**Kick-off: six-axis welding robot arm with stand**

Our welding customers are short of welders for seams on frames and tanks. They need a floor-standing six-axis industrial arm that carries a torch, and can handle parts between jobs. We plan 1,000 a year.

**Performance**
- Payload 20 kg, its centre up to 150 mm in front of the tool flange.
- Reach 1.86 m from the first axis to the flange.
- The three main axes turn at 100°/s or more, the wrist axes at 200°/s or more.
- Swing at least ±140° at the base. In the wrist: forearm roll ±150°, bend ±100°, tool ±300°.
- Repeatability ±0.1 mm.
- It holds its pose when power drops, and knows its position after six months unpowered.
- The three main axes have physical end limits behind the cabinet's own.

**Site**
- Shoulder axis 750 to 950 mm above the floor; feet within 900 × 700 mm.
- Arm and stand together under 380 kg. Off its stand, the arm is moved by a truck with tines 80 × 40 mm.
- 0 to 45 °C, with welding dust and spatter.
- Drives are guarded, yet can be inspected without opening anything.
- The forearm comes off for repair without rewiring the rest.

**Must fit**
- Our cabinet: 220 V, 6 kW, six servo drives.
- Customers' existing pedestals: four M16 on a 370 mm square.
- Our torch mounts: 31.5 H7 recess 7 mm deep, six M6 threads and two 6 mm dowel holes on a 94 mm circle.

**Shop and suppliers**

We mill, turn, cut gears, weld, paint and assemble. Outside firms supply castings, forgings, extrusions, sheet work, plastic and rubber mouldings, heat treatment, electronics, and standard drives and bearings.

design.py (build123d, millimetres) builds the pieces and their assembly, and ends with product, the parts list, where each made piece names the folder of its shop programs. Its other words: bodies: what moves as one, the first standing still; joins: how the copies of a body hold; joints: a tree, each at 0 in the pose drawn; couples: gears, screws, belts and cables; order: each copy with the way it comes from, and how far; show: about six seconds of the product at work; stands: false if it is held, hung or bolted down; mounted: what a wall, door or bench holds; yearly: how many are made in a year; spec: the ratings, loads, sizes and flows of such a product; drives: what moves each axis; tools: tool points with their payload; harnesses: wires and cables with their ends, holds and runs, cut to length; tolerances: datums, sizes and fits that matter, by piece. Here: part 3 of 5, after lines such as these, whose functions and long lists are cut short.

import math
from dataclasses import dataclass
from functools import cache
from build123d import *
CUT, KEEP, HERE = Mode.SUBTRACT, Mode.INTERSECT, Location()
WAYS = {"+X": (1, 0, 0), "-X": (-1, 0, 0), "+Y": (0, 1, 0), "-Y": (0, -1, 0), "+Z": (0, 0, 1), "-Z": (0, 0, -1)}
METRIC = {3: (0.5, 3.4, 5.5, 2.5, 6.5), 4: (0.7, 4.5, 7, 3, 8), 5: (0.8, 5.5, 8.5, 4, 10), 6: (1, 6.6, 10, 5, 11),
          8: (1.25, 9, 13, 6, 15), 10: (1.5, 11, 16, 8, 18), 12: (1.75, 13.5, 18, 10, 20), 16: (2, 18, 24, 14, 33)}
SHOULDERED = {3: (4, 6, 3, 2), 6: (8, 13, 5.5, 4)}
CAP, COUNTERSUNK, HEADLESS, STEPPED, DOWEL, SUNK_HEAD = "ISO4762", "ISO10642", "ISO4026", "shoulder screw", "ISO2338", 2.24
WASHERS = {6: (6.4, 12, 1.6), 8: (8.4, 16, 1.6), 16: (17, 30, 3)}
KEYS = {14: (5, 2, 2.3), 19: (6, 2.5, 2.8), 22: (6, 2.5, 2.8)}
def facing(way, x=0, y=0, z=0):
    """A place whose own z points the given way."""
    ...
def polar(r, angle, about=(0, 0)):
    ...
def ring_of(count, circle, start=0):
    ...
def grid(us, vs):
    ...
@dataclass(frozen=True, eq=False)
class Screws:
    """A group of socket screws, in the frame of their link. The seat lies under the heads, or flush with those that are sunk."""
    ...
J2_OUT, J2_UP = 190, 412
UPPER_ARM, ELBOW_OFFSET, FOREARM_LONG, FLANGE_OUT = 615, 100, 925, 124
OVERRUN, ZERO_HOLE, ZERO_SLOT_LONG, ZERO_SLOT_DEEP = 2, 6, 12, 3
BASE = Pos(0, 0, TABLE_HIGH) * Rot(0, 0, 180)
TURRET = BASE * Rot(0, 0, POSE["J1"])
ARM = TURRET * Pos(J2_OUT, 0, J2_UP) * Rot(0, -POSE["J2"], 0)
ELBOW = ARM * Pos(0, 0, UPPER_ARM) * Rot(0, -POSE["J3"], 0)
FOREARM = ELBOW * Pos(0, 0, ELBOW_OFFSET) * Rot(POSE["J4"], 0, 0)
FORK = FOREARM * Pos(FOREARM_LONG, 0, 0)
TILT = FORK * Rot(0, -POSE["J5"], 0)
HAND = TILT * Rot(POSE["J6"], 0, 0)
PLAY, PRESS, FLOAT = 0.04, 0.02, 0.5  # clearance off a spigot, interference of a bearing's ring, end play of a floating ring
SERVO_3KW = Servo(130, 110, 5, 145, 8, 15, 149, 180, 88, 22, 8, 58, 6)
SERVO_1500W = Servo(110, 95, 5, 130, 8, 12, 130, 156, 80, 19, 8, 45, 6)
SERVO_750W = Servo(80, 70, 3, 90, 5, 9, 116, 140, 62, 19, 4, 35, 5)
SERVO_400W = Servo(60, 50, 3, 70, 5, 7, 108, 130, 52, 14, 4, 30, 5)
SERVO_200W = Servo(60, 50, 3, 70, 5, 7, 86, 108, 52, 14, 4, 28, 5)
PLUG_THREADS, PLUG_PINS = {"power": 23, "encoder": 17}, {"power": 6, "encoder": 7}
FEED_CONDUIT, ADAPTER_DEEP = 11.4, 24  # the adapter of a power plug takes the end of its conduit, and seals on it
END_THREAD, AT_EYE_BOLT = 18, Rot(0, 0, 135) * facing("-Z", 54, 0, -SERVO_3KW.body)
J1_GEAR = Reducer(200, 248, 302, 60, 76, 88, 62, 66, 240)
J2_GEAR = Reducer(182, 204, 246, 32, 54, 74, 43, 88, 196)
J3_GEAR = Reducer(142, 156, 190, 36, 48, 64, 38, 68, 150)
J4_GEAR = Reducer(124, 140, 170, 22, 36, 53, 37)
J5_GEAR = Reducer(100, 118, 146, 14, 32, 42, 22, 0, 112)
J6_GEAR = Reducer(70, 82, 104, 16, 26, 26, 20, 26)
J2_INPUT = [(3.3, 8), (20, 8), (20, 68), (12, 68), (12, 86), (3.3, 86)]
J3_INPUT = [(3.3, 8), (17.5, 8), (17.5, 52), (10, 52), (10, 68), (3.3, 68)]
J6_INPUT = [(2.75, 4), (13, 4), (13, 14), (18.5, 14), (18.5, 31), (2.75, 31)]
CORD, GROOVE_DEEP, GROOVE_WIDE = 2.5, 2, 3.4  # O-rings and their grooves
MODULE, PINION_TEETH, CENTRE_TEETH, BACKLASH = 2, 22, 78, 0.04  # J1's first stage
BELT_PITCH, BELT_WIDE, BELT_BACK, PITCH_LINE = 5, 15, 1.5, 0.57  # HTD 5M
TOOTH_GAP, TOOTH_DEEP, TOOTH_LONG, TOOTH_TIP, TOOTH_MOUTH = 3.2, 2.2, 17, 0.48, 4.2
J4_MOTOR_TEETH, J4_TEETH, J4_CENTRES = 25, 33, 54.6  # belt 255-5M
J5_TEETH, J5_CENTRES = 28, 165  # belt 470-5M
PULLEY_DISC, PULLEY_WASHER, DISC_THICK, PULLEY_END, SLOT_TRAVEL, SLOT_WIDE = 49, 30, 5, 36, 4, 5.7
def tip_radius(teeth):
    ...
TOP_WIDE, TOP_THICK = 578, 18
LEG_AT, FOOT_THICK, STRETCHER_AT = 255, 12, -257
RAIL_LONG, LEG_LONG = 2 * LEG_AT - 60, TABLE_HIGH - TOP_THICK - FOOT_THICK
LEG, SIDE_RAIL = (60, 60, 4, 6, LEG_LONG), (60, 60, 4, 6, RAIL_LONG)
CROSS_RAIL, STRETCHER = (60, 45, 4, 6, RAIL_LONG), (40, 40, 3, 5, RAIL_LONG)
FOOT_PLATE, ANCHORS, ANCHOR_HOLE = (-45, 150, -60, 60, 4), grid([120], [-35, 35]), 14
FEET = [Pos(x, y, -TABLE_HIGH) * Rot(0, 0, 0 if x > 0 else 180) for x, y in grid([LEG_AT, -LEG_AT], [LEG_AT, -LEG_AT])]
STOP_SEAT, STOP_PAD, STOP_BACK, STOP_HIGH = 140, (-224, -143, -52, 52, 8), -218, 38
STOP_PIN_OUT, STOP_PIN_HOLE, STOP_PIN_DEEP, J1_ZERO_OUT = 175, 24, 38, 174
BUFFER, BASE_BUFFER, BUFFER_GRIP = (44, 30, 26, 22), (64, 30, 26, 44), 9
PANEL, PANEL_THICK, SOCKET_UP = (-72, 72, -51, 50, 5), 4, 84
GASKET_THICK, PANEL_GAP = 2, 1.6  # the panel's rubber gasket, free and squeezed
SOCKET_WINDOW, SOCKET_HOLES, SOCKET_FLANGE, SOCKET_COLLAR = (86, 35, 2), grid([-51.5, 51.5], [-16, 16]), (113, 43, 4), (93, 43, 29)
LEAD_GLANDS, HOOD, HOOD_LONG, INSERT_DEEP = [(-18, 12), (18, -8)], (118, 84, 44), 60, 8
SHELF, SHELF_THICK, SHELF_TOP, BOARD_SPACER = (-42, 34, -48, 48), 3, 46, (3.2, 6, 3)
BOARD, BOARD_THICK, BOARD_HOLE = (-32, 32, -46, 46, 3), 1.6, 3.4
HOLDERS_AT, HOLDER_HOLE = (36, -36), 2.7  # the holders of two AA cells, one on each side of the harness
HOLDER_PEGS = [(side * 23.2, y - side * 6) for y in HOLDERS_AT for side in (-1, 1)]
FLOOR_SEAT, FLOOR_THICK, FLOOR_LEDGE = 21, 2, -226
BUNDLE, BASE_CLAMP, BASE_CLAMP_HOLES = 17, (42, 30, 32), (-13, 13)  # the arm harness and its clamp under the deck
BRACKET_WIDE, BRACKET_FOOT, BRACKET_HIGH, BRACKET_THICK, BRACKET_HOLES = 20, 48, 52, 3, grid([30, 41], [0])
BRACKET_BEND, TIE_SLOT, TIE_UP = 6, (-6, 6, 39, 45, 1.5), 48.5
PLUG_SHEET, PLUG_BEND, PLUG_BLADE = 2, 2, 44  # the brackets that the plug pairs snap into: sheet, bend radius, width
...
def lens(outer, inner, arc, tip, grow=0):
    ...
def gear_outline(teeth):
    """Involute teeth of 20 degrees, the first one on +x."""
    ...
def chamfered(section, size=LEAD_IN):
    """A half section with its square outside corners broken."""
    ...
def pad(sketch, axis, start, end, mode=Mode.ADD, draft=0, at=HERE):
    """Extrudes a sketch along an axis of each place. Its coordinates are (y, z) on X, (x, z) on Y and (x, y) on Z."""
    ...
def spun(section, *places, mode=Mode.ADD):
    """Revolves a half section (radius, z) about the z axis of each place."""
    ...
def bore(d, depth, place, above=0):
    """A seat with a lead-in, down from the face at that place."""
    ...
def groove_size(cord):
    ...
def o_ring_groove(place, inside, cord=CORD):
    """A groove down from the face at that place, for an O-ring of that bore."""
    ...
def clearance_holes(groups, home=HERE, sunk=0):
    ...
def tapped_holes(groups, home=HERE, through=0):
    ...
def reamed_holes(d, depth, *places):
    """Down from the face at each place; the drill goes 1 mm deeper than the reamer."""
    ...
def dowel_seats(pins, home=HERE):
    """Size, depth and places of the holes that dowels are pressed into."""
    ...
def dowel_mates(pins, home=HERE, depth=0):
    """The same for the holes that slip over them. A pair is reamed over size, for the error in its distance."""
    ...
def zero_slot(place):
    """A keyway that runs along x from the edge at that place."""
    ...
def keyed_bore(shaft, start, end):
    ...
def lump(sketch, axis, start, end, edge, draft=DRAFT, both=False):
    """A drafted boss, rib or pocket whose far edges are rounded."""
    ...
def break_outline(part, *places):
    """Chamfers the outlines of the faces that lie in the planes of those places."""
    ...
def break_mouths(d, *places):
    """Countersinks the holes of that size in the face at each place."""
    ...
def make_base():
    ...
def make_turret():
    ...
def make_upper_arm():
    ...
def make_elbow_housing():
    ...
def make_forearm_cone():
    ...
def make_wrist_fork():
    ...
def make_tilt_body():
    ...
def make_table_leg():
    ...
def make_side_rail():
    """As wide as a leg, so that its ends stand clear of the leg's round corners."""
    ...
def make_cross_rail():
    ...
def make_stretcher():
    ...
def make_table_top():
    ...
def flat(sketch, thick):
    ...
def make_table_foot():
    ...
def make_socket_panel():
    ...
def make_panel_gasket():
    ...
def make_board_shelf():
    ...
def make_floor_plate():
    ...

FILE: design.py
def washer_plate(shape, small, small_screws, large, large_screws):
    holes = disc(METRIC[small_screws.d][1], *in_groups(small)) + disc(METRIC[large_screws.d][1], *in_groups(large))
    return flat(lens(*shape) - holes, WASHER_PLATE)


def make_shoulder_washer_plate():
    return washer_plate(SHOULDER_LENS, SHOULDER_SMALL, J2_OUTER_SCREWS, SHOULDER_LARGE, J2_INNER_SCREWS)


def make_elbow_washer_plate():
    return washer_plate(ELBOW_LENS, ELBOW_SMALL, J3_OUTER_SCREWS, ELBOW_LARGE, J3_INNER_SCREWS)


def make_battery_board():
    return flat(rect(*BOARD) - disc(BOARD_HOLE, *BOARD_SCREWS.spots) - disc(HOLDER_HOLE, *HOLDER_PEGS), BOARD_THICK)


def make_harness_bracket():
    t = BRACKET_THICK
    with BuildPart() as part:
        pad(outline([(0, 0, t + BRACKET_BEND), (BRACKET_FOOT, 0), (BRACKET_FOOT, t), (t, t, BRACKET_BEND), (t, BRACKET_HIGH), (0, BRACKET_HIGH)]),
            "Y", -BRACKET_WIDE / 2, BRACKET_WIDE / 2)
        pad(disc(METRIC[4][1], *BRACKET_HOLES), "Z", 0, t, CUT)
        pad(rect(*TIE_SLOT), "X", 0, t, CUT)
    return part.part


def plug_bracket(foot, blade):
    """A foot (x, y) and a blade (y, z), joined by their bend."""
    heel = PLUG_SHEET + PLUG_BEND
    with BuildPart() as part:
        pad(rect(0, heel, 0, heel) & (disc(2 * heel, (heel, heel)) - disc(2 * PLUG_BEND, (heel, heel))), "Y", -PLUG_BLADE / 2, PLUG_BLADE / 2)
        pad(foot, "Z", 0, PLUG_SHEET)
        pad(blade, "X", 0, PLUG_SHEET)
    return part.part


def bracket_leg(long, r=3):
    heel, half = PLUG_SHEET + PLUG_BEND, PLUG_BLADE / 2
    return outline([(-half, heel), (half, heel), (half, long, r), (-half, long, r)])


def elbow_bracket_plans():
    windows = [centred(*ELBOW_WINDOW, at=spot) for spot in ELBOW_PLUGS.values()]
    slots = [centred(*BLADE_SLOT, (u - math.copysign(3.5, u), v)) for u, v in BLADE_TIES.values()]
    return (Rot(0, 0, -90) * bracket_leg(ELBOW_BLADE_FOOT) - disc(METRIC[ELBOW_BLADE_SCREWS.d][1], *ELBOW_BLADE_SCREWS.spots),
            bracket_leg(ELBOW_BLADE[0][1], 0) + outline(ELBOW_BLADE) - windows - slots)


def wrist_bracket_plans():
    foot = Rot(0, 0, -90) * bracket_leg(WRIST_BRIDGE[1], 0) + rect(*WRIST_BRIDGE)
    return (foot - disc(METRIC[WRIST_BLADE_SCREWS.d][1], *WRIST_BLADE_SCREWS.spots),
            bracket_leg(WRIST_BLADE_HIGH) - [centred(*WRIST_WINDOW, at=spot) for spot in J6_PLUGS.values()])


def make_elbow_plug_bracket():
    return plug_bracket(*elbow_bracket_plans())


def make_wrist_plug_bracket():
    return plug_bracket(*wrist_bracket_plans())


def clamp_half():
    return rect(-CLAMP[0] / 2, CLAMP[0] / 2, 0, CLAMP[2] / 2) - disc(CLAMP_BORE, (0, CLAMP[2] / 2))


def clamp_shell(hole):
    with BuildPart() as part:
        pad(clamp_half(), "Y", -CLAMP[1] / 2, CLAMP[1] / 2)
        pad(disc(hole, *grid(CLAMP_HOLES, [0])), "Z", 0, CLAMP[2] / 2, CUT)
    return part.part


def make_conduit_clamp():
    return clamp_shell(METRIC[CLAMP_SCREWS.d][1])


def make_clamp_cap():
    return clamp_shell(CLAMP_SCREWS.d)


def stop_block_plan():
    inner, outer = [(AT_J1_BUFFERS[0] * Pos(side * (BASE_BUFFER[0] / 2 + 1), 0, 0)).position for side in (-1, 1)]
    half = [(inner.X, inner.Y, 2), (outer.X, outer.Y, 4), (STOP_BACK, outer.Y, 4)]
    return outline(half + [(x, -y, r) for x, y, r in half[::-1]])


def make_stop_block():
    with BuildPart() as part:
        pad(stop_block_plan(), "Z", 0, STOP_HIGH)
        clearance_holes(STOP_SCREWS, AT_STOP, sunk=STOP_HIGH - STOP_SCREWS.grip)
        reamed_holes(*dowel_mates(STOP_DOWELS, AT_STOP))
        pad(disc(ZERO_HOLE, (-J1_ZERO_OUT, 0)), "Z", 0, STOP_HIGH, CUT)
        for screws in J1_BUFFER_SCREWS:
            tapped_holes(screws, AT_STOP)
    return part.part


def buffer(long, wide, thick, between):
    with BuildPart() as part:
        add(lump(centred(long, wide, 2.5), "Z", 0, thick, 1.5, draft=0.6))
        spun([(0, 0), (4.1, 0), (4.3, BUFFER_GRIP), (6.8, BUFFER_GRIP), (7, thick), (0, thick)], *[Pos(*at) for at in ring_of(2, between)], mode=CUT)
    return part.part


def make_buffer():
    return buffer(*BUFFER)


def make_base_buffer():
    return buffer(*BASE_BUFFER)


def make_j1_motor_plate():
    high = J1_MOTOR_FACE - PEDESTAL_TOP
    with BuildPart() as part:
        pad(rect(*J1_PLATE), "Z", 0, high)
        pad(disc(PEDESTAL_PILOT - PLAY), "Z", -J1_PLATE_SPIGOT, 0)
        break_outline(part, Pos(0, 0, high), HERE, Pos(0, 0, -J1_PLATE_SPIGOT))
        pad(disc(J1_PLATE_BORE), "Z", -J1_PLATE_SPIGOT, high, CUT)
        bore(SERVO_3KW.pilot, SERVO_3KW.pilot_high + 1 - GROOVE_DEEP, Pos(0, 0, high - GROOVE_DEEP), GROOVE_DEEP)
        o_ring_groove(Pos(0, 0, high), SERVO_3KW.pilot)
        o_ring_groove(facing("-Z"), J1_PLATE_SEAL)
        clearance_holes(J1_PLATE_SCREWS, AT_J1_PLATE, sunk=8)
        tapped_holes(J1_MOTOR_SCREWS, AT_J1_PLATE, high)
    return part.part


def slotted_plan(plan, motor, clamp_screws, angle):
    """The outline of a motor plate, whose slots let the belt be tensioned."""
    slots = [slot(polar(-SLOT_TRAVEL / 2, angle, spot), polar(SLOT_TRAVEL / 2, angle, spot), SLOT_WIDE) for spot in clamp_screws.spots]
    return rect(*plan) - disc(motor.pilot + 0.4) - slots


def j4_plate_plan():
    return slotted_plan(J4_PLATE, SERVO_750W, J4_PLATE_SCREWS, 90)


def j5_plate_plan():
    return slotted_plan(J5_PLATE, SERVO_400W, J5_PLATE_SCREWS, 0)


def make_j4_motor_plate():
    with BuildPart() as part:
        add(flat(j4_plate_plan() - disc(J4_MOTOR_SCREWS.d, *J4_MOTOR_SCREWS.spots), J4_PLATE_THICK))
        tapped_holes(J4_TENSION_SCREWS, AT_J4_PLATE)
    return part.part


def make_j5_motor_plate():
    return flat(j5_plate_plan() - disc(J5_MOTOR_SCREWS.d, *J5_MOTOR_SCREWS.spots), J5_PLATE_THICK)


# ---------------------------------------------------------------- turned pieces

def turned(section, home=HERE, clear=(), sunk=0, tapped=(), through=0):
    with BuildPart() as part:
        spun(chamfered(section))
        for screws in clear:
            clearance_holes(screws, home, sunk)
        for screws in tapped:
            tapped_holes(screws, home, through)
    return part.part


def make_stop_pin():
    return turned(STOP_PIN)


def make_j1_sleeve():
    return turned(J1_SLEEVE, AT_J1, [J1_SLEEVE_SCREWS])


def make_j4_ring():
    with BuildPart() as part:
        add(turned(J4_RING, AT_J4_RING, [J4_OUTPUT_SCREWS], tapped=[CONE_SCREWS, J4_SLEEVE_SCREWS]))
        reamed_holes(*dowel_seats(CONE_DOWEL, AT_J4_RING))
        zero_slot(AT_J4_RING.inverse() * AT_RING_SLOT)
    return part.part


def make_j4_sleeve():
    return turned(J4_SLEEVE, AT_J4_RING, [J4_SLEEVE_SCREWS])


def make_bearing_housing():
    return turned(BEARING_HOUSING, AT_J5_INPUT, [HOUSING_SCREWS])


def make_trunnion():
    return turned(TRUNNION, AT_TRUNNION, [TRUNNION_SCREWS])


def make_j6_ring():
    with BuildPart() as part:
        add(turned(J6_RING, AT_J6_RING, [J6_CASE_SCREWS], tapped=[J6_MOTOR_SCREWS], through=J6_RING_FLOOR))
        tapped_holes(LEAD_POST, AT_J6_RING)
        o_ring_groove(facing("-Z", z=-SPIGOT_LONG), *J6_MOTOR_SEAL)
        pad(disc(J6_VENT.tap_drill), "Z", -J6_VENT_WAY, 0, CUT, at=J6_VENT.places(AT_J6_RING)[0])
        tapped_holes(J6_VENT, AT_J6_RING, J6_VENT_TAPPED)
        reamed_holes(ZERO_HOLE, J6_ZERO_DEEP, AT_J6_RING.inverse() * AT_J6_ZERO)
    return part.part


def make_tool_flange():
    head = SUNK_HEAD * FLANGE_PLUG.d / 2
    with BuildPart() as part:
        add(turned(TOOL_FLANGE, AT_FLANGE, [FLANGE_SCREWS], 7, [TOOL_THREADS]))
        tapped_holes(FLANGE_PLUG, AT_FLANGE, FLANGE_PLUG.length)
        spun([(0, -head), (head, 0), (0, 0)], *FLANGE_PLUG.places(AT_FLANGE), mode=CUT)
        reamed_holes(FLANGE_DOWEL, TOOL_HOLE_DEEP, *[Pos(*spot) for spot in TOOL_DOWELS])
        reamed_holes(ZERO_HOLE, J6_ZERO_DEEP, AT_FLANGE.inverse() * AT_J6_ZERO)
        for d, spots in FLANGE_MOUTHS:
            break_mouths(d, *[Pos(*spot) for spot in spots])
    return part.part


def make_centre_gear():
    with BuildPart() as part:
        add(turned(CENTRE_GEAR, AT_CENTRE_GEAR, [CENTRE_GEAR_SCREWS], 7))
        pad(gear_outline(CENTRE_TEETH), "Z", -1, 40, KEEP)
    return part.part


def make_j1_pinion():
    with BuildPart() as part:
        spun(chamfered(J1_PINION))
        pad(gear_outline(PINION_TEETH), "Z", 0, 80, KEEP)
        keyed_bore(SERVO_3KW.shaft, 0, 80)
    return part.part


def belt_groove(teeth, cutter=0):
    """The HTD 5M groove: a round root, flared flanks and rounded tooth tips. Its outline closes in the air outside the pulley."""
    tip, root = tip_radius(teeth), TOOTH_GAP / 2
    half = math.degrees(TOOTH_MOUTH / 2 / (tip - TOOTH_TIP))
    side = [(*polar(tip + 0.02 - TOOTH_TIP, -half), -TOOTH_TIP), (*polar(tip + root + 0.1, -half), root)]
    return band([(tip - TOOTH_DEEP + root, 0, root), *side, *[(u, -v, r) for u, v, r in side[::-1]]], -cutter / 2)


def belt_grooves(teeth, top):
    pad(belt_groove(teeth), "Z", top - TOOTH_LONG, top, CUT, at=[Rot(0, 0, 360 * k / teeth) for k in range(teeth)])


def keyed_pulley(section, teeth, shaft):
    with BuildPart() as part:
        spun(chamfered(section))
        belt_grooves(teeth, section[-1][1])
        keyed_bore(shaft, 0, section[-1][1])
    return part.part

def make_j4_motor_pulley():
    return keyed_pulley(J4_MOTOR_PULLEY, J4_MOTOR_TEETH, SERVO_750W.shaft)


@cache
def make_j5_pulley():
    return keyed_pulley(J5_PULLEY, J5_TEETH, SERVO_400W.shaft)


def make_j4_pulley():
    with BuildPart() as part:
        spun(chamfered(J4_PULLEY))
        belt_grooves(J4_TEETH, J4_PULLEY[-1][1])
        for home in AT_SET_SCREWS:
            pad(disc(SET_SCREW), "Z", -8, 2, CUT, at=home)
    return part.part


def shaft_end_disc(d):
    hole, head = METRIC[5][1] / 2, SUNK_HEAD * 5 / 2
    with BuildPart() as part:
        spun([(hole, 0), (d / 2, 0), (d / 2, DISC_THICK), (head, DISC_THICK), (hole, DISC_THICK + hole - head)])
    return part.part


def make_pulley_disc():
    """Holds a pulley on its shaft, and is the belt's outer flange."""
    return shaft_end_disc(PULLEY_DISC)


def make_pulley_washer():
    """Smaller than the roots of the teeth, so that J4's motor pulley slides into the hanging belt. The two pulleys' flanges face each other."""
    return shaft_end_disc(PULLEY_WASHER)


# ---------------------------------------------------------------- covers and gaskets

def pear_plan(grow=0):
    return band([(x, -z, r) for x, z, r in PEAR[::-1]], grow)


def back_plan(grow=0):
    """The back opening's rim, which is narrow above and below the motor."""
    (y0, y1, z0, z1, r), out = BACK_MOUTH, RIM + grow
    return rect(y0 - out, y1 + out, z0 - out, z1 + out, r + out) if grow else rect(*BACK_RIM)


def fork_plan(grow=0):
    return band(FORK_PLAN, grow)


def cover_dome(plan, high, wall=0):
    return lump(plan(wall - RIM - 1.5), "Z", 0, high + wall, 7 + wall, draft=6)


def cover(plan, high, screws):
    with BuildPart() as part:
        pad(plan(), "Z", 0, COVER_WALL)
        add(cover_dome(plan, high, COVER_WALL))
        add(cover_dome(plan, high), mode=CUT)
        pad(disc(COVER_HOLE, *screws.spots), "Z", 0, COVER_WALL, CUT)
    return part.part


def gasket_plan(plan, screws):
    return plan() - plan(-RIM) - disc(COVER_HOLE, *screws.spots)


def gasket(plan, screws):
    return flat(gasket_plan(plan, screws), GASKET_THICK)


ELBOW_COVER, BACK_COVER = (pear_plan, 16, PEAR_SCREWS), (back_plan, 20, BACK_SCREWS)
BELT_COVER, CABLE_COVER = (fork_plan, 20, BELT_COVER_SCREWS), (fork_plan, 12, CABLE_COVER_SCREWS)


def make_elbow_cover():
    return cover(*ELBOW_COVER)


def make_back_cover():
    return cover(*BACK_COVER)


def make_belt_cover():
    return cover(*BELT_COVER)


def make_cable_cover():
    return cover(*CABLE_COVER)


def make_elbow_gasket():
    return gasket(pear_plan, PEAR_SCREWS)


def make_back_gasket():
    return gasket(back_plan, BACK_SCREWS)


def make_fork_gasket():
    return gasket(fork_plan, BELT_COVER_SCREWS)


# ---------------------------------------------------------------- bought parts

def hexagon(across):
    return outline(ring_of(6, across / math.cos(math.pi / 6)))


@cache
def socket_screw(kind, d, length, grip=0):
    pitch, _, head, key, _ = METRIC[d]
    r, tip, top = d / 2, min(0.7 * pitch, 0.6), d
    section = [(r, 0), (head / 2, 0), (head / 2, 0.9 * d), (0.45 * head, d)]
    if kind == STEPPED:
        shoulder, head, top, key = SHOULDERED[d]
        section = [(r, -grip), (shoulder / 2, -grip), (shoulder / 2, 0), (head / 2, 0), (head / 2, 0.9 * top), (0.45 * head, top)]
    elif kind == COUNTERSUNK:
        section, top, key = [(r, r - SUNK_HEAD * r), (SUNK_HEAD * r, 0)], 0, key - 1
    elif kind == HEADLESS:
        section, top, key, tip = [(r, 0)], 0, r, 0.19 * d
    with BuildPart() as part:
        spun([(0, -length), (r - tip, -length), (r, tip - length), *section, (0, top)])
        pad(hexagon(key), "Z", top - 0.5 * d, top, CUT)
    return part.part


@cache
def dowel_pin(d, length):
    with BuildPart() as part:
        spun(chamfered([(0, 0), (d / 2, 0), (d / 2, length), (0, length)], d / 10))
    return part.part


def make_diamond_pin():
    head, shank, long = (BASE_DOWEL.d - PRESS) / 2, (DIAMOND_SHANK[0] + PRESS) / 2, DIAMOND_SHANK[1]
    with BuildPart() as part:
        spun(chamfered([(0, -long), (shank, -long), (shank, 0), (head, 0), (head, DIAMOND_HIGH - 3), (head - 1, DIAMOND_HIGH), (0, DIAMOND_HIGH)]))
        pad(disc(2 * BASE_DOWEL.d) - outline(DIAMOND), "Z", 0, DIAMOND_HIGH, CUT)
    return part.part


def threaded_holes(home, *groups):
    """The tapped holes of a bought unit."""
    for screws in groups:
        tapped_holes(screws, home, screws.tap_depth)


def add_key(shaft, start, end):
    wide, high, _ = KEYS[shaft]
    pad(slot((0, start + wide / 2), (0, end - wide / 2), wide), "X", shaft / 2 + high - wide, shaft / 2 + high)


def rotor_section(m, gap=0):
    """Encoder disc, brake disc and magnet drum on their shaft; with a gap, their room in the stator."""
    shaft, drum, brake, code = m.shaft / 2 + 3 + gap / 10, 0.3 * m.frame + gap, 0.33 * m.frame + gap, 0.3 * m.cap + 4 * gap
    steps = [(shaft, 6 - m.length - gap), (code, 11 - m.length - 4 * gap), (shaft, 13 - m.length + 4 * gap), (brake, 10 - m.body - gap),
             (shaft, 14 - m.body + gap), (drum, 34 - m.body - gap), (shaft, gap - m.flange - 4)]
    ends = [z for _, z in steps[1:]] + [m.collar]
    return [(0, steps[0][1]), *[corner for (r, z), end in zip(steps, ends) for corner in ((r, z), (r, end))], (0, m.collar)]


@cache
def servo_stator(m):
    half, head = m.frame / 2, METRIC[m.screw][2]
    with BuildPart() as part:
        pad(centred(m.frame, m.frame) & disc(m.circle + head + (8 if m.frame > 100 else 1)), "Z", -m.body, 0)
        for angle in range(0, 360, 90):
            corner = m.circle / math.sqrt(8) - head / 2 - 2
            pad(rect(corner, m.frame, corner, m.frame, head / 2 + 2), "Z", -m.body, -m.flange, CUT, at=Rot(0, 0, angle))
            if m.frame > 100:
                fins = Sketch() + [centred(8, 4, at=(half, 8 * k)) for k in range(-4, 5) if abs(8 * k) < corner - 5]
                pad(fins, "Z", 12 - m.body, -m.flange - 2, CUT, at=Rot(0, 0, angle))
        add(lump(disc(m.cap), "Z", -m.body, -m.length, 3, draft=0))
        for seam in (-m.flange - 1, 11 - m.body):
            pad(centred(m.frame + 2, m.frame + 2) - centred(m.frame - 1.2, m.frame - 1.2), "Z", seam - 0.4, seam + 0.4, CUT)
        if m.frame > 120:
            flutes = Sketch() + [Rot(0, 0, angle) * centred(4, 4, at=(m.cap / 2, 0)) for angle in range(30, 331, 12)]
            pad(flutes, "Z", -m.length, -m.body - 4, CUT)
        pad(disc(m.pilot - PLAY), "Z", 0, m.pilot_high)
        for (x, _, z), size in zip(m.sockets, (26, 20) if m.frame > 120 else (16, 12)):
            pad(centred(size + 4, size + 2, 2, (0, z)), "X", 0, x - (12 if m.frame > 120 else 0))
            pad(disc(size - 3, (0, z)), "X", 0, x)
        pad(disc(METRIC[m.screw][1], *ring_of(4, m.circle, 45)), "Z", -m.flange, 0, CUT)
        spun(rotor_section(m, 0.5), mode=CUT)
        if m.frame > 120:
            pad(disc(6), "Z", -11, 0, CUT, at=AT_EYE_BOLT)
    return part.part


@cache
def servo_rotor(m):
    with BuildPart() as part:
        spun(rotor_section(m))
        pad(disc(m.shaft), "Z", m.collar, m.tip)
        add_key(m.shaft, m.collar + 2, m.tip - 2)
        pad(disc(m.end_screw), "Z", m.tip - END_THREAD, m.tip, CUT)
    return part.part


def reducer_case(gear, home, screws):
    """The ring with the pins or the circular spline, and the outer races of the output bearing."""
    inner, body, rim = gear.output / 2 + 0.03, (gear.case - PLAY) / 2, gear.flange / 2
    spigot = [(body, gear.flange_to), (body, gear.length)] if gear.length > gear.flange_to else []
    with BuildPart() as part:
        spun(chamfered([(inner, 6), (body, 6), (body, gear.flange_from), (rim - PLAY / 2, gear.flange_from), (rim - PLAY / 2, gear.flange_to),
                        *spigot, (inner, gear.length)]))
        if gear.case_seal:
            pad(disc(gear.case + 1) - disc(gear.case - 2 * GROOVE_DEEP), "Z", -GROOVE_WIDE / 2, GROOVE_WIDE / 2, CUT, at=case_seal_at(gear))
        if gear is J5_GEAR:
            pad(disc(gear.output + 2), "Z", gear.length - 1.5, gear.length)
        if gear is J6_GEAR:
            o_ring_groove(AT_J6_CASE_SEAL, J6_CASE_SEAL)
        if gear is J1_GEAR:
            threaded_holes(home, screws)
        else:
            clearance_holes(screws, home)
    return part.part


def reducer_output(gear, home, *groups, recesses=()):
    # The carrier with its cranks and cycloid discs, or the flexspline with its cross roller ring, as one piece
    inner, outer = gear.bore / 2, (gear.output - PLAY) / 2
    with BuildPart() as part:
        spun(chamfered([(inner, 0), (outer, 0), (outer, gear.length - 2), (inner, gear.length - 2)]))
        if gear.face_seal:
            o_ring_groove(facing("-Z"), gear.face_seal)
        for d, start, end in recesses:
            pad(disc(d), "Z", start, end, CUT)
        if gear is J1_GEAR:
            pad(disc(J1_PORT), "Z", 0, gear.length, CUT, at=home.inverse() * AT_J1_PORT)
        threaded_holes(home, *groups)
    return part.part


def case_seal_at(gear):
    return Pos(0, 0, gear.flange_to + 5)


def o_ring(inside, cord=CORD):
    with BuildPart() as part:
        Torus((inside + cord) / 2, cord / 2)
    return part.part


def case_seal(gear):
    return case_seal_at(gear) * o_ring(gear.case - 2 * GROOVE_DEEP)


def face_seal(inside, cord=CORD):
    return Pos(0, 0, groove_size(cord)[1] - cord / 2) * o_ring(inside, cord)


def make_j1_reducer_input():
    with BuildPart() as part:
        spun(chamfered([(32, 62), (56, 62), (56, 96), (32, 96)]))
        threaded_holes(AT_J1, CENTRE_GEAR_SCREWS)
    return part.part


def input_gear(section, motor):
    """A reducer's input gear or wave generator, bored and keyed for its motor."""
    with BuildPart() as part:
        spun(chamfered(section))
        keyed_bore(motor.shaft, 0, motor.tip + 1)
    return part.part


def make_j4_reducer_input():
    shoulder = J4_GEAR.length - 1
    with BuildPart() as part:
        spun([(14.5, 2), (18.45, 2), (18.45, shoulder), (21, shoulder), (21, 68), (18, 68), (18, 95), (14.5, 95)])
        for home in AT_SET_SCREWS:
            pad(centred(12, 7), "Z", -SET_SCREW_LONG, 0, CUT, at=AT_J4.inverse() * AT_J4_PULLEY * home)
    return part.part


def make_input_key():
    with BuildPart() as part:
        add_key(SERVO_400W.shaft, 8, 28)
    return part.part


def make_j5_reducer_input():
    with BuildPart() as part:
        spun([(0, -51.5), (9, -51.5), (9, -27), (10, -24), (10, -14), (7.5, -14), (7.5, 4), (7, 4), (7, SERVO_400W.tip), (0, SERVO_400W.tip)])
        add(make_input_key(), mode=CUT)
        pad(disc(5), "Z", SERVO_400W.tip - END_THREAD, SERVO_400W.tip, CUT)
    return part.part


def washer(inside, outside, thick):
    return flat(disc(outside) - disc(inside), thick)


def ball_track(inside, outside, wide, play=0):
    return Pos(0, 0, wide / 2) * Solid.make_torus((inside + outside) / 4, 0.14 * (outside - inside) + play)


def inner_ring(inside, outside, wide):
    with BuildPart() as part:
        add(washer(inside, inside + 0.32 * (outside - inside), wide))
        add(ball_track(inside, outside, wide, 0.05), mode=CUT)
    return part.part


def outer_ring(inside, outside, wide):
    # With the shields, and the balls as one ring
    lip, race = (inside + 0.32 * (outside - inside)) / 2 + 0.05, (outside - 0.3 * (outside - inside)) / 2
    with BuildPart() as part:
        spun([(lip, 0.3), (race, 0.3), (race, 0), (outside / 2, 0), (outside / 2, wide), (race, wide), (race, wide - 0.3), (lip, wide - 0.3)])
        add(ball_track(inside, outside, wide))
    return part.part


def lip_seal(shaft, outside, wide):
    r, rim = shaft / 2, outside / 2 + 0.1
    with BuildPart() as part:
        spun([(r + 1, 0), (rim, 0), (rim, wide), (rim - 2, wide), (rim - 2, 2),
              (r + 2.6, 2), (r + 2, wide - 1), (r + 0.6, wide - 1), (r - 0.2, wide - 2.5)])
    return part.part


def belt(driven, driver, centres):
    # The back of a toothed belt, round the origin and a pulley on +x; its teeth are left off
    pulleys = [(0, 0, tip_radius(driven)), (centres, 0, tip_radius(driver))]
    return flat(band(pulleys, BELT_BACK) - band(pulleys), BELT_WIDE)


@cache
def make_grease_nipple():
    with BuildPart() as part:
        spun([(0, -6), (3, -6), (3, 4), (2, 6), (3.2, 8.5, 1), (2, 11), (0, 11)])
        pad(hexagon(9), "Z", 0, 4)
    return part.part


def make_eye_bolt():
    with BuildPart() as part:
        spun([(0, -9), (3, -9), (3, 0), (6.5, 0), (5, 5), (0, 5)])
        with Locations((0, 0, 15.5)):
            Torus(11, 3, rotation=(0, 90, 0))
    return part.part


def make_floor_anchor():
    # Stud, washer and nut as one piece, without what lies in the floor
    with BuildPart() as part:
        spun([(0, 0), (6, 0), (6, FOOT_THICK), (12, FOOT_THICK), (12, FOOT_THICK + 2.5), (6, FOOT_THICK + 2.5), (6, 44), (5, 45), (0, 45)])
        pad(hexagon(18), "Z", FOOT_THICK + 2.5, FOOT_THICK + 13)
    return part.part


@cache
def make_conduit_gland():
    with BuildPart() as part:
        spun([(12, 0), (32, 0), (32, GLAND_FLANGE), (20, GLAND_FLANGE), (20, 14), (21, 15), (21, GLAND_LONG, 3),
              (CONDUIT / 2, GLAND_LONG), (CONDUIT / 2, 4), (12, 4)])
        pad(disc(METRIC[5][1], *TURRET_GLAND_SCREWS.spots), "Z", 0, GLAND_FLANGE, CUT)
    return part.part


def make_harness_clamp():
    # The two half shells of DIN 3015 with their rubber insert and cover plate are one piece
    with BuildPart() as part:
        pad(centred(*BASE_CLAMP[:2], 4), "Z", 0, BASE_CLAMP[2])
        pad(disc(BUNDLE, (0, BASE_CLAMP[2] / 2)), "Y", -BASE_CLAMP[1], BASE_CLAMP[1], CUT)
        clearance_holes(BASE_CLAMP_SCREWS, AT_BASE_CLAMP)
    return part.part


def make_cable_entry():
    # The split frame with its slit grommet and its gasket is one piece
    with BuildPart() as part:
        add(lump(centred(*ENTRY[:2], 7), "Z", 0, ENTRY[2], 1.5, draft=0))
        pad(disc(BUNDLE), "Z", 0, ENTRY[2], CUT)
        clearance_holes(ENTRY_SCREWS, AT_ENTRY)
    return part.part


def make_lead_clip():
    with BuildPart() as part:
        pad(disc(CLIP_BORE + 3, (0, CLIP_UP)) + rect(-14, -2.5, 0, 1.5) + rect(-4, -2, 0, CLIP_UP), "X", -4, 4)
        pad(disc(CLIP_BORE, (0, CLIP_UP)), "X", -4, 4, CUT)
        pad(disc(METRIC[3][1], (0, -10)), "Z", 0, 2, CUT)
    return part.part


def spacer_bolt(stud, across, long, *screws):
    with BuildPart() as part:
        pad(disc(stud.d), "Z", -stud.length, 0)
        pad(hexagon(across), "Z", 0, long)
        threaded_holes(stud.places()[0], *screws)
    return part.part


def make_feed_clip():
    eyes = list(FEED_CLIP_EYES.values())
    with BuildPart() as part:
        pad(rect(eyes[0][0], eyes[1][0], 0, FEED_CLIP_WALL) + disc(FEED_CLIP_BORE + 2 * FEED_CLIP_WALL, *eyes) - disc(FEED_CLIP_BORE, *eyes), "Y", -6, 6)
        clearance_holes(FEED_CLIP_SCREW, AT_FEED_CLIP)
    return part.part


def make_loop_clip():
    with BuildPart() as part:
        pad(rect(LOOP_CLIP_EYE[0], 7, 0, FEED_CLIP_WALL) + disc(LOOP_CLIP_BORE + 2 * FEED_CLIP_WALL, LOOP_CLIP_EYE), "Y", -6, 6)
        pad(disc(LOOP_CLIP_BORE, LOOP_CLIP_EYE), "Y", -6, 6, CUT)
        pad(disc(METRIC[FEED_CLIP_SCREW.d][1]), "Z", 0, FEED_CLIP_WALL, CUT)
    return part.part


def make_earth_bar():
    long, high, thick = EARTH_BAR
    ways = [(k - (EARTH_WAYS - 1) / 2) * EARTH_PITCH for k in range(EARTH_WAYS)]
    with BuildPart() as part:
        pad(centred(long, high), "Z", 0, thick)
        pad(disc(6, *grid(ways, [thick / 2])), "Y", high / 2, high / 2 + 2.5)
        pad(disc(4, *grid(ways, [0])), "Z", 0, thick, CUT)
        clearance_holes(EARTH_BAR_SCREWS, AT_EARTH_BAR)
    return part.part


def plug_outlet(d):
    return d + 19 - ADAPTER_DEEP * (d == PLUG_THREADS["power"]), 0, d - 3


def angled_plug(d):
    long, (outlet, _, up) = d + 19, plug_outlet(d)
    with BuildPart() as part:
        spun([(0, 0), (d / 2, 0), (d / 2, -10), (d / 2 + 2.5, -10, 1), (d / 2 + 2.5, 4, 1), (d / 2, 4), (d / 2, up + d / 2 + 2, 3), (0, up + d / 2 + 2)])
        pad(disc(d - 3, (0, up)), "X", 0, long - 9)
        pad(Pos(0, up) * hexagon(d - 2), "X", long - 9, long)
        if outlet < long:
            pad(disc(FEED_CONDUIT + 1, (0, up)), "X", outlet, long, CUT)
    return part.part


def make_base_socket():
    with BuildPart() as part:
        for wide, high, long in (SOCKET_FLANGE, SOCKET_COLLAR):
            pad(centred(wide, high, 4), "Z", -long, 0)
        pad(centred(SOCKET_WINDOW[0] - 2, SOCKET_WINDOW[1] - 1, 2), "Z", 0, INSERT_DEEP)
        pad(centred(7, 12, 1, FRAME_TERMINAL), "Z", INSERT_DEEP, FRAME_TERMINAL[2])
        clearance_holes(SOCKET_SCREWS, AT_PANEL)
        threaded_holes(AT_PANEL, *HOOD_SCREWS)
    return part.part


def make_cabinet_plug():
    with BuildPart() as part:
        add(lump(centred(*HOOD[:2], 6), "Z", -1, -HOOD[2], 4, draft=0))
        pad(centred(SOCKET_FLANGE[0] + 1, SOCKET_FLANGE[1] + 1, 4), "Z", -9, 0, CUT)
        pad(centred(*SOCKET_COLLAR[:2], 4), "Z", -SOCKET_COLLAR[2], 0, CUT)
        for screws in HOOD_SCREWS:
            clearance_holes(screws, AT_PANEL)
        for spot in LEAD_GLANDS:
            pad(Pos(*spot) * hexagon(27), "Z", -HOOD[2] - 10, -HOOD[2])
            add(lump(disc(25, spot), "Z", -HOOD[2] - 10, -HOOD_LONG, 3, draft=0))
    return part.part


# ---------------------------------------------------------------- assembly

def fitted(link, screws, piece=None):
    return [link * place * (piece or socket_screw(screws.kind, screws.d, screws.length, screws.grip)) for place in screws.places()]


def pressed_in(link, pins):
    return fitted(link, pins, Pos(0, 0, pins.grip - pins.length) * dowel_pin(pins.d, pins.length))


def washers(link, screws):
    return fitted(link, screws, Pos(0, 0, -WASHERS[screws.d][2]) * washer(*WASHERS[screws.d]))


ON_GASKET, ON_PULLEY, UNDER_GLAND = Pos(0, 0, GASKET_FITTED), Pos(0, 0, PULLEY_END), Pos(0, 0, -GROMMET_SEAT)
AT_INPUT_BEARINGS = [AT_J5_INPUT * Pos(0, 0, z) for z in (-14, -5)]
AT_TILT_BEARING = facing("+Y", y=TILT_END)
# The step between these two shuts the input bearings in; the deeper one takes the lip seal.
J5_RECESSES = [(HOUSING_BORE, 0, 2.4), (J5_SEAL[1], 0, J5_SEAL_AT + J5_SEAL[2])]

if __name__ == "__main__":
    assembly = Compound(children=[
        BASE * make_table_top(),  # Table top-1
        *[BASE * foot * Pos(0, 0, FOOT_THICK + LEG_LONG / 2) * make_table_leg() for foot in FEET],  # Table leg
        *[BASE * facing("+X", 0, y, -TOP_THICK - SIDE_RAIL[1] / 2) * make_side_rail() for y in (LEG_AT, -LEG_AT)],  # Side rail
        *[BASE * facing("+Y", x, 0, -TOP_THICK - CROSS_RAIL[1] / 2) * make_cross_rail() for x in (LEG_AT, -LEG_AT)],  # Cross rail
        *[BASE * Rot(0, 0, a) * facing("+X", 0, LEG_AT, STRETCHER_AT) * make_stretcher() for a in (0, 90, 180)],  # Stretcher
        *[BASE * foot * make_table_foot() for foot in FEET],  # Table foot
        *[BASE * foot * Pos(*spot) * make_floor_anchor() for foot in FEET for spot in ANCHORS],  # Floor anchor

        BASE * make_base(),  # Base-1
        *fitted(BASE, BASE_SCREWS),  # Base screw
        *washers(BASE, BASE_SCREWS),  # Base washer
        *fitted(BASE, J1_DRAIN),  # J1 drain plug
        *pressed_in(BASE, BASE_DOWEL),  # Base dowel
        BASE * AT_DIAMOND_PIN * make_diamond_pin(),  # Diamond pin-1
        BASE * AT_STOP * make_stop_block(),  # Stop block-1
        *fitted(BASE, STOP_SCREWS),  # Stop block screw
        *pressed_in(BASE, STOP_DOWELS),  # Stop block dowel
        *[BASE * home * make_base_buffer() for home in AT_J1_BUFFERS],  # Base buffer
        *fitted(BASE, J1_BUFFER_SCREWS[0]),  # J1 left buffer screw
        *fitted(BASE, J1_BUFFER_SCREWS[1]),  # J1 right buffer screw
        BASE * AT_PANEL * make_socket_panel(),  # Socket panel-1
        BASE * AT_PANEL * Pos(0, 0, PANEL_THICK) * make_panel_gasket(),  # Panel gasket-1
        BASE * AT_SHELF * Pos(0, 0, -SHELF_THICK) * make_board_shelf(),  # Board shelf-1
        *fitted(BASE, PANEL_SCREWS),  # Panel screw
        BASE * AT_PANEL * make_base_socket(),  # Base socket-1
        *fitted(BASE, SOCKET_SCREWS),  # Socket screw
        BASE * AT_PANEL * make_cabinet_plug(),  # Cabinet plug-1
        *fitted(BASE, HOOD_SCREWS[0]),  # Hood left screw
        *fitted(BASE, HOOD_SCREWS[1]),  # Hood right screw
        *[BASE * AT_SHELF * Pos(*spot) * washer(*BOARD_SPACER) for spot in BOARD_SCREWS.spots],  # Board spacer
        BASE * AT_BOARD * make_battery_board(),  # Battery board-1
        *fitted(BASE, BOARD_SCREWS),  # Board screw
        BASE * AT_BASE_CLAMP * make_harness_clamp(),  # Harness clamp-1
        *fitted(BASE, BASE_CLAMP_SCREWS),  # Harness clamp screw
        BASE * Pos(0, 0, FLOOR_SEAT - FLOOR_THICK) * make_floor_plate(),  # Floor plate-1
        *fitted(BASE, FLOOR_SCREWS),  # Floor plate screw
        BASE * AT_EARTH * washer(*EARTH_WASHER),  # Earth lock washer-1
        *fitted(BASE, EARTH_SCREW),  # Earth screw
        *[BASE * AT_EARTH_BAR * Pos(*spot, -EARTH_WASHER[2]) * washer(*EARTH_WASHER) for spot in EARTH_BAR_SCREWS.spots],  # Earth bar lock washer
        BASE * AT_EARTH_BAR * make_earth_bar(),  # Earth bar-1
        *fitted(BASE, EARTH_BAR_SCREWS),  # Earth bar screw

        BASE * AT_J1 * reducer_output(J1_GEAR, AT_J1, J1_OUTPUT_SCREWS, J1_SLEEVE_SCREWS, recesses=[(112.1, 61.5, 90)]),  # J1 reducer carrier-1
        TURRET * AT_J1 * reducer_case(J1_GEAR, AT_J1, J1_CASE_SCREWS),  # J1 reducer case-1
        TURRET * AT_J1 * make_j1_reducer_input(),  # J1 reducer input-1
        BASE * AT_J1 * face_seal(J1_GEAR.face_seal),  # J1 face O-ring-1
        BASE * AT_J1_PORT * facing("-Z") * face_seal(J1_PORT_SEAL),  # J1 drain O-ring-1
        TURRET * AT_J1 * case_seal(J1_GEAR),  # J1 case O-ring-1
        *fitted(BASE, J1_OUTPUT_SCREWS),  # J1 output screw
        BASE * AT_J1 * make_j1_sleeve(),  # J1 sleeve-1
        *fitted(BASE, J1_SLEEVE_SCREWS),  # J1 sleeve screw
        TURRET * AT_CENTRE_GEAR * make_centre_gear(),  # Centre gear-1
        *fitted(TURRET, CENTRE_GEAR_SCREWS),  # Centre gear screw with thread lock
        TURRET * Pos(0, 0, GEAR_ROOM_TOP) * inner_ring(*CENTRE_BEARING),  # Centre bearing inner ring-1
        TURRET * Pos(0, 0, GEAR_ROOM_TOP) * outer_ring(*CENTRE_BEARING),  # Centre bearing outer ring-1
        TURRET * facing("-Z", z=SLEEVE_SEAL_AT + SLEEVE_SEAL[2]) * lip_seal(*SLEEVE_SEAL),  # J1 lip seal-1
        TURRET * make_turret(),  # Turret-1
        *fitted(TURRET, J1_CASE_SCREWS),  # J1 case screw
        *fitted(TURRET, J1_NIPPLE, make_grease_nipple()),  # J1 grease nipple
        *fitted(TURRET, J1_LEVEL),  # J1 grease plug
        TURRET * Pos(STOP_PIN_OUT, 0, FOOT_UNDER) * make_stop_pin(),  # Stop pin-1
        TURRET * AT_J1_PLATE * make_j1_motor_plate(),  # J1 motor plate-1
        TURRET * AT_J1_PLATE * face_seal(J1_PLATE_SEAL),  # J1 plate O-ring-1
        TURRET * AT_J1_MOTOR * face_seal(SERVO_3KW.pilot),  # J1 motor O-ring-1

        *fitted(TURRET, J1_PLATE_SCREWS),  # J1 plate screw
        TURRET * AT_J1_MOTOR * servo_stator(SERVO_3KW),  # J1 motor-1
        TURRET * AT_J1_MOTOR * servo_rotor(SERVO_3KW),  # J1 rotor-1
        *fitted(TURRET, J1_MOTOR_SCREWS),  # J1 motor screw
        TURRET * AT_J1_MOTOR * make_j1_pinion(),  # J1 pinion-1
        TURRET * AT_J1_MOTOR * Pos(0, 0, J1_PINION[-1][1]) * washer(*PINION_WASHER),  # Pinion washer-1
        *fitted(TURRET, J1_SHAFT_SCREW),  # J1 shaft screw with thread lock
        TURRET * AT_ENTRY * make_cable_entry(),  # Cable entry-1
        *fitted(TURRET, ENTRY_SCREWS),  # Cable entry screw
        *fitted(TURRET, FEED_POST, spacer_bolt(FEED_POST, *FEED_POST_SIZE, FEED_CLIP_SCREW)),  # Feed post
        TURRET * AT_LOOP_CLIP * make_loop_clip(),  # Loop clip-1
        TURRET * AT_FEED_CLIP * make_feed_clip(),  # Feed clip-1
        *fitted(TURRET, FEED_CLIP_SCREW),  # Feed clip screw
        TURRET * AT_TURRET_GLAND * UNDER_GLAND * washer(*GROMMET),  # Grommet-1
        TURRET * AT_TURRET_GLAND * make_conduit_gland(),  # Conduit gland-1
        *fitted(TURRET, TURRET_GLAND_SCREWS),  # Turret gland screw

        TURRET * AT_J2_MOTOR * servo_stator(SERVO_3KW),  # J2 motor-1
        TURRET * AT_J2_MOTOR * servo_rotor(SERVO_3KW),  # J2 rotor-1
        *fitted(TURRET, J2_MOTOR_SCREWS),  # J2 motor screw
        *[TURRET * home * AT_EYE_BOLT * make_eye_bolt() for home in (AT_J1_MOTOR, AT_J2_MOTOR)],  # Eye bolt
        *[TURRET * home * angled_plug(PLUG_THREADS["power"]) for home in AT_PLUGS["power"]],  # Power plug
        *[TURRET * home * angled_plug(PLUG_THREADS["encoder"]) for home in AT_PLUGS["encoder"]],  # Encoder plug
        TURRET * AT_J2_MOTOR * input_gear(J2_INPUT, SERVO_3KW),  # J2 reducer input-1
        *fitted(TURRET, J2_SHAFT_SCREW),  # J2 shaft screw with thread lock
        TURRET * facing("-Y", J2_OUT, J2_SEAL_AT + J2_SEAL[2], J2_UP) * lip_seal(*J2_SEAL),  # J2 lip seal-1
        TURRET * AT_J2 * reducer_case(J2_GEAR, AT_J2, J2_CASE_SCREWS),  # J2 reducer case-1
        ARM * AT_J2_OUTPUT * reducer_output(J2_GEAR, AT_J2_OUTPUT, J2_OUTER_SCREWS, J2_INNER_SCREWS),  # J2 reducer carrier-1
        TURRET * AT_J2 * case_seal(J2_GEAR),  # J2 case O-ring-1
        ARM * AT_J2_OUTPUT * face_seal(J2_GEAR.face_seal),  # J2 face O-ring-1
        *fitted(TURRET, J2_CASE_SCREWS),  # J2 case screw
        *fitted(TURRET, J2_DRAIN),  # J2 grease plug
        *[TURRET * home * make_buffer() for home in (AT_J2_FRONT_BUFFER, AT_J2_REAR_BUFFER)],  # Buffer
        *fitted(TURRET, J2_FRONT_BUFFER_SCREWS),  # J2 front buffer screw
        *fitted(TURRET, J2_REAR_BUFFER_SCREWS),  # J2 rear buffer screw

        ARM * make_upper_arm(),  # Upper arm-1
        *[ARM * home * make_shoulder_washer_plate() for home in AT_SHOULDER_PLATES],  # Shoulder washer plate
        *fitted(ARM, J2_OUTER_SCREWS),  # J2 outer screw
        *fitted(ARM, J2_INNER_SCREWS),  # J2 inner screw
        *fitted(ARM, J2_NIPPLE, make_grease_nipple()),  # J2 grease nipple
        *fitted(ARM, RIM_PLUG),  # Shoulder rim plug
        *[ARM * home * make_elbow_washer_plate() for home in AT_ELBOW_PLATES],  # Elbow washer plate
        *fitted(ARM, J3_OUTER_SCREWS),  # J3 outer screw
        *fitted(ARM, J3_INNER_SCREWS),  # J3 inner screw
        *fitted(ARM, J3_NIPPLE, make_grease_nipple()),  # J3 grease nipple
        *[ARM * home * make_conduit_clamp() for home in AT_CLAMPS],  # Conduit clamp
        *[ARM * home * facing("-Z", z=CLAMP[2]) * make_clamp_cap() for home in AT_CLAMPS],  # Clamp cap
        *fitted(ARM, CLAMP_SCREWS),  # Conduit clamp screw
        *[ARM * home * make_buffer() for home in AT_J3_BUFFERS],  # Elbow buffer
        *fitted(ARM, J3_BUFFER_SCREWS[0]),  # J3 front buffer screw
        *fitted(ARM, J3_BUFFER_SCREWS[1]),  # J3 rear buffer screw

        ARM * AT_J3_OUTPUT * reducer_output(J3_GEAR, AT_J3_OUTPUT, J3_OUTER_SCREWS, J3_INNER_SCREWS),  # J3 reducer carrier-1
        ELBOW * AT_J3 * reducer_case(J3_GEAR, AT_J3, J3_CASE_SCREWS),  # J3 reducer case-1
        ARM * AT_J3_OUTPUT * face_seal(J3_GEAR.face_seal),  # J3 face O-ring-1
        ELBOW * AT_J3 * case_seal(J3_GEAR),  # J3 case O-ring-1
        *fitted(ELBOW, J3_CASE_SCREWS),  # J3 case screw
        ELBOW * make_elbow_housing(),  # Elbow housing-1
        ELBOW * AT_J3_MOTOR * servo_stator(SERVO_1500W),  # J3 motor-1
        ELBOW * AT_J3_MOTOR * servo_rotor(SERVO_1500W),  # J3 rotor-1
        *fitted(ELBOW, J3_MOTOR_SCREWS),  # J3 motor screw
        ELBOW * AT_J3_MOTOR * input_gear(J3_INPUT, SERVO_1500W),  # J3 reducer input-1
        *fitted(ELBOW, J3_SHAFT_SCREW),  # J3 shaft screw with thread lock
        ELBOW * AT_J3_MOTOR * face_seal(SERVO_1500W.pilot),  # J3 motor O-ring-1
        *fitted(ELBOW, J3_DRAIN),  # J3 grease plug
        *fitted(ELBOW, ELBOW_PLUG),  # Tooling hole plug
        *fitted(ELBOW, J4_PLUG),  # J4 sight plug
        ELBOW * AT_ELBOW_GLAND * UNDER_GLAND * washer(*GROMMET),  # Grommet-2
        ELBOW * AT_ELBOW_GLAND * make_conduit_gland(),  # Conduit gland-2
        *fitted(ELBOW, ELBOW_GLAND_SCREWS),  # Elbow gland screw
        ELBOW * AT_ELBOW_BRACKET * make_harness_bracket(),  # Harness bracket-1
        *fitted(ELBOW, ELBOW_BRACKET_SCREWS),  # Elbow bracket screw
        ELBOW * AT_ELBOW_BLADE * make_elbow_plug_bracket(),  # Elbow plug bracket-1
        *fitted(ELBOW, ELBOW_BLADE_SCREWS),  # Elbow plug bracket screw
        ELBOW * AT_PEAR * make_elbow_gasket(),  # Elbow gasket-1
        ELBOW * AT_PEAR * ON_GASKET * make_elbow_cover(),  # Elbow cover-1
        *fitted(ELBOW, PEAR_SCREWS),  # Elbow cover screw
        ELBOW * AT_BACK * make_back_gasket(),  # Back gasket-1
        ELBOW * AT_BACK * ON_GASKET * make_back_cover(),  # Back cover-1
        *fitted(ELBOW, BACK_SCREWS),  # Back cover screw

        ELBOW * AT_J4_MOTOR * servo_stator(SERVO_750W),  # J4 motor-1
        ELBOW * AT_J4_MOTOR * servo_rotor(SERVO_750W),  # J4 rotor-1
        *fitted(ELBOW, J4_MOTOR_SCREWS),  # J4 motor screw
        ELBOW * AT_J4_PLATE * make_j4_motor_plate(),  # J4 motor plate-1
        *fitted(ELBOW, J4_PLATE_SCREWS),  # J4 plate screw
        *fitted(ELBOW, J4_TENSION_SCREWS),  # J4 tension screw
        ELBOW * AT_J4_MOTOR * make_j4_motor_pulley(),  # J4 motor pulley-1
        ELBOW * AT_J4_MOTOR * ON_PULLEY * make_pulley_washer(),  # Pulley washer-1
        *fitted(ELBOW, J4_SHAFT_SCREW),  # J4 shaft screw with thread lock
        ELBOW * AT_J4_PULLEY * Pos(0, 0, 11) * Rot(0, 0, -90) * belt(J4_TEETH, J4_MOTOR_TEETH, J4_CENTRES),  # J4 belt-1
        ELBOW * AT_J4_PULLEY * make_j4_pulley(),  # J4 pulley-1
        *[ELBOW * AT_J4_PULLEY * home * socket_screw(HEADLESS, SET_SCREW, SET_SCREW_LONG) for home in AT_SET_SCREWS],  # Set screw with thread lock
        ELBOW * AT_J4 * make_j4_reducer_input(),  # J4 reducer input-1
        ELBOW * AT_J4 * reducer_case(J4_GEAR, AT_J4, J4_CASE_SCREWS),  # J4 reducer case-1
        *fitted(ELBOW, J4_CASE_SCREWS),  # J4 case screw
        FOREARM * AT_J4_OUTPUT * reducer_output(J4_GEAR, AT_J4_OUTPUT, J4_OUTPUT_SCREWS),  # J4 reducer carrier-1
        FOREARM * AT_J4_RING * make_j4_ring(),  # J4 ring-1
        *fitted(FOREARM, J4_OUTPUT_SCREWS),  # J4 output screw
        FOREARM * AT_J4_RING * make_j4_sleeve(),  # J4 sleeve-1
        *fitted(FOREARM, J4_SLEEVE_SCREWS),  # J4 sleeve screw
        FOREARM * make_forearm_cone(),  # Forearm cone-1
        *fitted(FOREARM, CONE_SCREWS),  # Cone screw
        *washers(FOREARM, CONE_SCREWS),  # Cone washer
        *fitted(FOREARM, NECK_SCREWS),  # Neck screw
        *washers(FOREARM, NECK_SCREWS),  # Neck washer
        *pressed_in(FOREARM, CONE_DOWEL),  # Cone dowel
        *pressed_in(FOREARM, NECK_DOWEL),  # Neck dowel

        FORK * make_wrist_fork(),  # Wrist fork-1
        FORK * AT_J5_MOTOR * servo_stator(SERVO_400W),  # J5 motor-1
        FORK * AT_J5_MOTOR * servo_rotor(SERVO_400W),  # J5 rotor-1
        *fitted(FORK, J5_MOTOR_SCREWS),  # J5 motor screw
        FORK * AT_J5_MOTOR * make_j5_motor_plate(),  # J5 motor plate-1
        *fitted(FORK, J5_PLATE_SCREWS),  # J5 plate screw
        *[FORK * home * make_j5_pulley() for home in (AT_J5_MOTOR, AT_J5_INPUT)],  # J5 pulley
        *[FORK * home * ON_PULLEY * make_pulley_disc() for home in (AT_J5_MOTOR, AT_J5_INPUT)],  # Pulley disc
        *fitted(FORK, J5_SHAFT_SCREW),  # J5 shaft screw with thread lock
        *fitted(FORK, J5_INPUT_SCREW),  # J5 input screw with thread lock
        FORK * AT_J5_INPUT * Pos(0, 0, 20) * Rot(0, 0, 180) * belt(J5_TEETH, J5_TEETH, J5_CENTRES),  # J5 belt-1
        FORK * AT_J5_INPUT * make_bearing_housing(),  # Bearing housing-1
        *fitted(FORK, HOUSING_SCREWS),  # Bearing housing screw
        *[FORK * home * inner_ring(*INPUT_BEARING) for home in AT_INPUT_BEARINGS],  # Input bearing inner ring
        *[FORK * home * outer_ring(*INPUT_BEARING) for home in AT_INPUT_BEARINGS],  # Input bearing outer ring
        FORK * AT_J5_INPUT * make_j5_reducer_input(),  # J5 reducer input-1
        FORK * AT_J5_INPUT * make_input_key(),  # Input key-1
        FORK * AT_J5 * reducer_output(J5_GEAR, AT_J5, J5_OUTPUT_SCREWS, recesses=J5_RECESSES),  # J5 reducer carrier-1
        FORK * AT_J5 * Pos(0, 0, J5_SEAL_AT) * lip_seal(*J5_SEAL),  # J5 lip seal-1
        *fitted(FORK, J5_OUTPUT_SCREWS),  # J5 output screw
        TILT * AT_J5 * reducer_case(J5_GEAR, AT_J5, J5_CASE_SCREWS),  # J5 reducer case-1
        TILT * AT_J5 * case_seal(J5_GEAR),  # J5 case O-ring-1
        *fitted(TILT, J5_CASE_SCREWS),  # J5 case screw
        FORK * AT_TRUNNION * make_trunnion(),  # Trunnion-1
        *fitted(FORK, TRUNNION_SCREWS),  # Trunnion screw
        FORK * AT_TILT_BEARING * inner_ring(*TILT_BEARING),  # Tilt bearing inner ring-1
        TILT * AT_TILT_BEARING * outer_ring(*TILT_BEARING),  # Tilt bearing outer ring-1
        *[FORK * facing("-Y", x, CABLE_FLOOR) * make_lead_clip() for x in CLIP_AT],  # Lead clip
        *fitted(FORK, CLIP_SCREWS),  # Clip screw
        FORK * AT_WRIST_BLADE * make_wrist_plug_bracket(),  # Wrist plug bracket-1
        *fitted(FORK, WRIST_BLADE_SCREWS),  # Wrist plug bracket screw
        FORK * AT_FORK_ZERO * turned(ZERO_CAP),  # Zero hole cap-1
        *[FORK * home * make_fork_gasket() for home in (AT_BELT_RIM, AT_CABLE_RIM)],  # Fork gasket
        FORK * AT_BELT_RIM * ON_GASKET * make_belt_cover(),  # Belt cover-1
        *fitted(FORK, BELT_COVER_SCREWS),  # Belt cover screw
        FORK * AT_CABLE_RIM * ON_GASKET * make_cable_cover(),  # Cable cover-1
        *fitted(FORK, CABLE_COVER_SCREWS),  # Cable cover screw

        TILT * make_tilt_body(),  # Tilt body-1
        TILT * AT_J6_MOTOR * servo_stator(SERVO_200W),  # J6 motor-1
        TILT * AT_J6_MOTOR * servo_rotor(SERVO_200W),  # J6 rotor-1
        *fitted(TILT, J6_MOTOR_SCREWS),  # J6 motor screw with thread sealant
        TILT * AT_J6_RING * make_j6_ring(),  # J6 ring-1
        *fitted(TILT, LEAD_POST, spacer_bolt(LEAD_POST, *LEAD_POST_SIZE)),  # Lead post
        TILT * AT_J6_MOTOR * face_seal(*J6_MOTOR_SEAL),  # J6 motor O-ring-1
        TILT * AT_J6 * AT_J6_CASE_SEAL * facing("-Z") * face_seal(J6_CASE_SEAL),  # J6 case O-ring-1
        HAND * AT_J6 * face_seal(J6_GEAR.face_seal),  # J6 face O-ring-1
        *fitted(TILT, J6_VENT),  # J6 vent plug
        TILT * AT_J6_MOTOR * input_gear(J6_INPUT, SERVO_200W),  # J6 reducer input-1
        *fitted(TILT, J6_SHAFT_SCREW),  # J6 shaft screw with thread lock
        TILT * AT_J6 * reducer_case(J6_GEAR, AT_J6, J6_CASE_SCREWS),  # J6 reducer case-1
        *fitted(TILT, J6_CASE_SCREWS),  # J6 case screw
        HAND * AT_J6 * reducer_output(J6_GEAR, AT_J6, FLANGE_SCREWS, recesses=[J6_CUP]),  # J6 reducer carrier-1
        TILT * facing("-X", FLANGE_OUT - FLANGE_THICK - 1) * lip_seal(*FLANGE_SEAL),  # J6 lip seal-1
        HAND * AT_FLANGE * make_tool_flange(),  # Tool flange-1
        *fitted(HAND, FLANGE_SCREWS),  # Flange screw with thread lock
        *fitted(HAND, FLANGE_PLUG),  # J6 grease plug
    ])


# ---------------------------------------------------------------- parts list

RED, BLACK = "#cf2238 paint", "#17171a paint"
S235, S355, C45, CRMO = "mild steel S235", "structural steel S355", "steel C45", "alloy steel 42CrMo4"
IRON, A356, AL6061 = "ductile iron", "aluminium A356", "aluminium 6061-T6"


def point(frame, x=0, y=0, z=0):
    return [round(v, 3) for v in (frame * Pos(x, y, z)).position]


def way(frame, name="+Z"):
    return [round(v, 6) for v in (frame * Pos(WAYS[name])).position - frame.position]


def copies(*things):
    """Copy names from screw groups, names of copies, names of single pieces and (name, count) pairs."""
    names = []
    for thing in things:
        if isinstance(thing, Screws):
            names += thing.copies
        elif isinstance(thing, tuple):
            names += [f"{thing[0]}-{k + 1}" for k in range(thing[1])]
        else:
            names.append(thing if thing[0] == "@" or thing[-2] == "-" else thing + "-1")
    return names


def thread(d, place, start, end, male=False, pitch=None):
    return {"male": male, "d": d, "pitch": pitch or METRIC[d][0], "from": point(place, z=start), "to": point(place, z=end)}


def threads(*groups, home=HERE):
    return [thread(s.d, place, -s.grip, -s.grip - s.tap_depth) for s in groups for place in s.places(home)]


def made(name, material, finish, tapped=(), **more):
    return {name: {"folder": name.lower().replace(" ", "_"), "material": material, "finish": finish, **more, **({"threads": tapped} if tapped else {})}}


def bought(name, what, material, finish, grams, tapped=()):
    return {name: {"bought": what, "material": material, "finish": finish, "grams": grams, **({"threads": tapped} if tapped else {})}}


def motor_pieces(axis, m, rating, grams):
    what = f"{axis} AC servo motor {m.frame} mm 220 V {rating}, oil seal, 17-bit absolute encoder"
    sockets = [thread(d, facing("+X", *mouth), 0, -11, male=True, pitch=1) for d, mouth in zip(PLUG_THREADS.values(), m.sockets)]
    return {**bought(f"{axis} motor", what, "aluminium", BLACK, grams[0], [thread(6, AT_EYE_BOLT, 0, -11), *sockets] if m is SERVO_3KW else []),
            **bought(f"{axis} rotor", what, "steel", "steel", grams[1], [thread(m.end_screw, HERE, m.tip, m.tip - END_THREAD)])}


def reducer_pieces(axis, what, grams, carrier, case=(), shaft=(), finish="steel"):
    return {**bought(f"{axis} reducer case", what, "steel", finish, grams[0], case),
            **bought(f"{axis} reducer carrier", what, "steel", "steel", grams[1], carrier),
            **bought(f"{axis} reducer input", what, "steel", "steel", grams[2], shaft)}
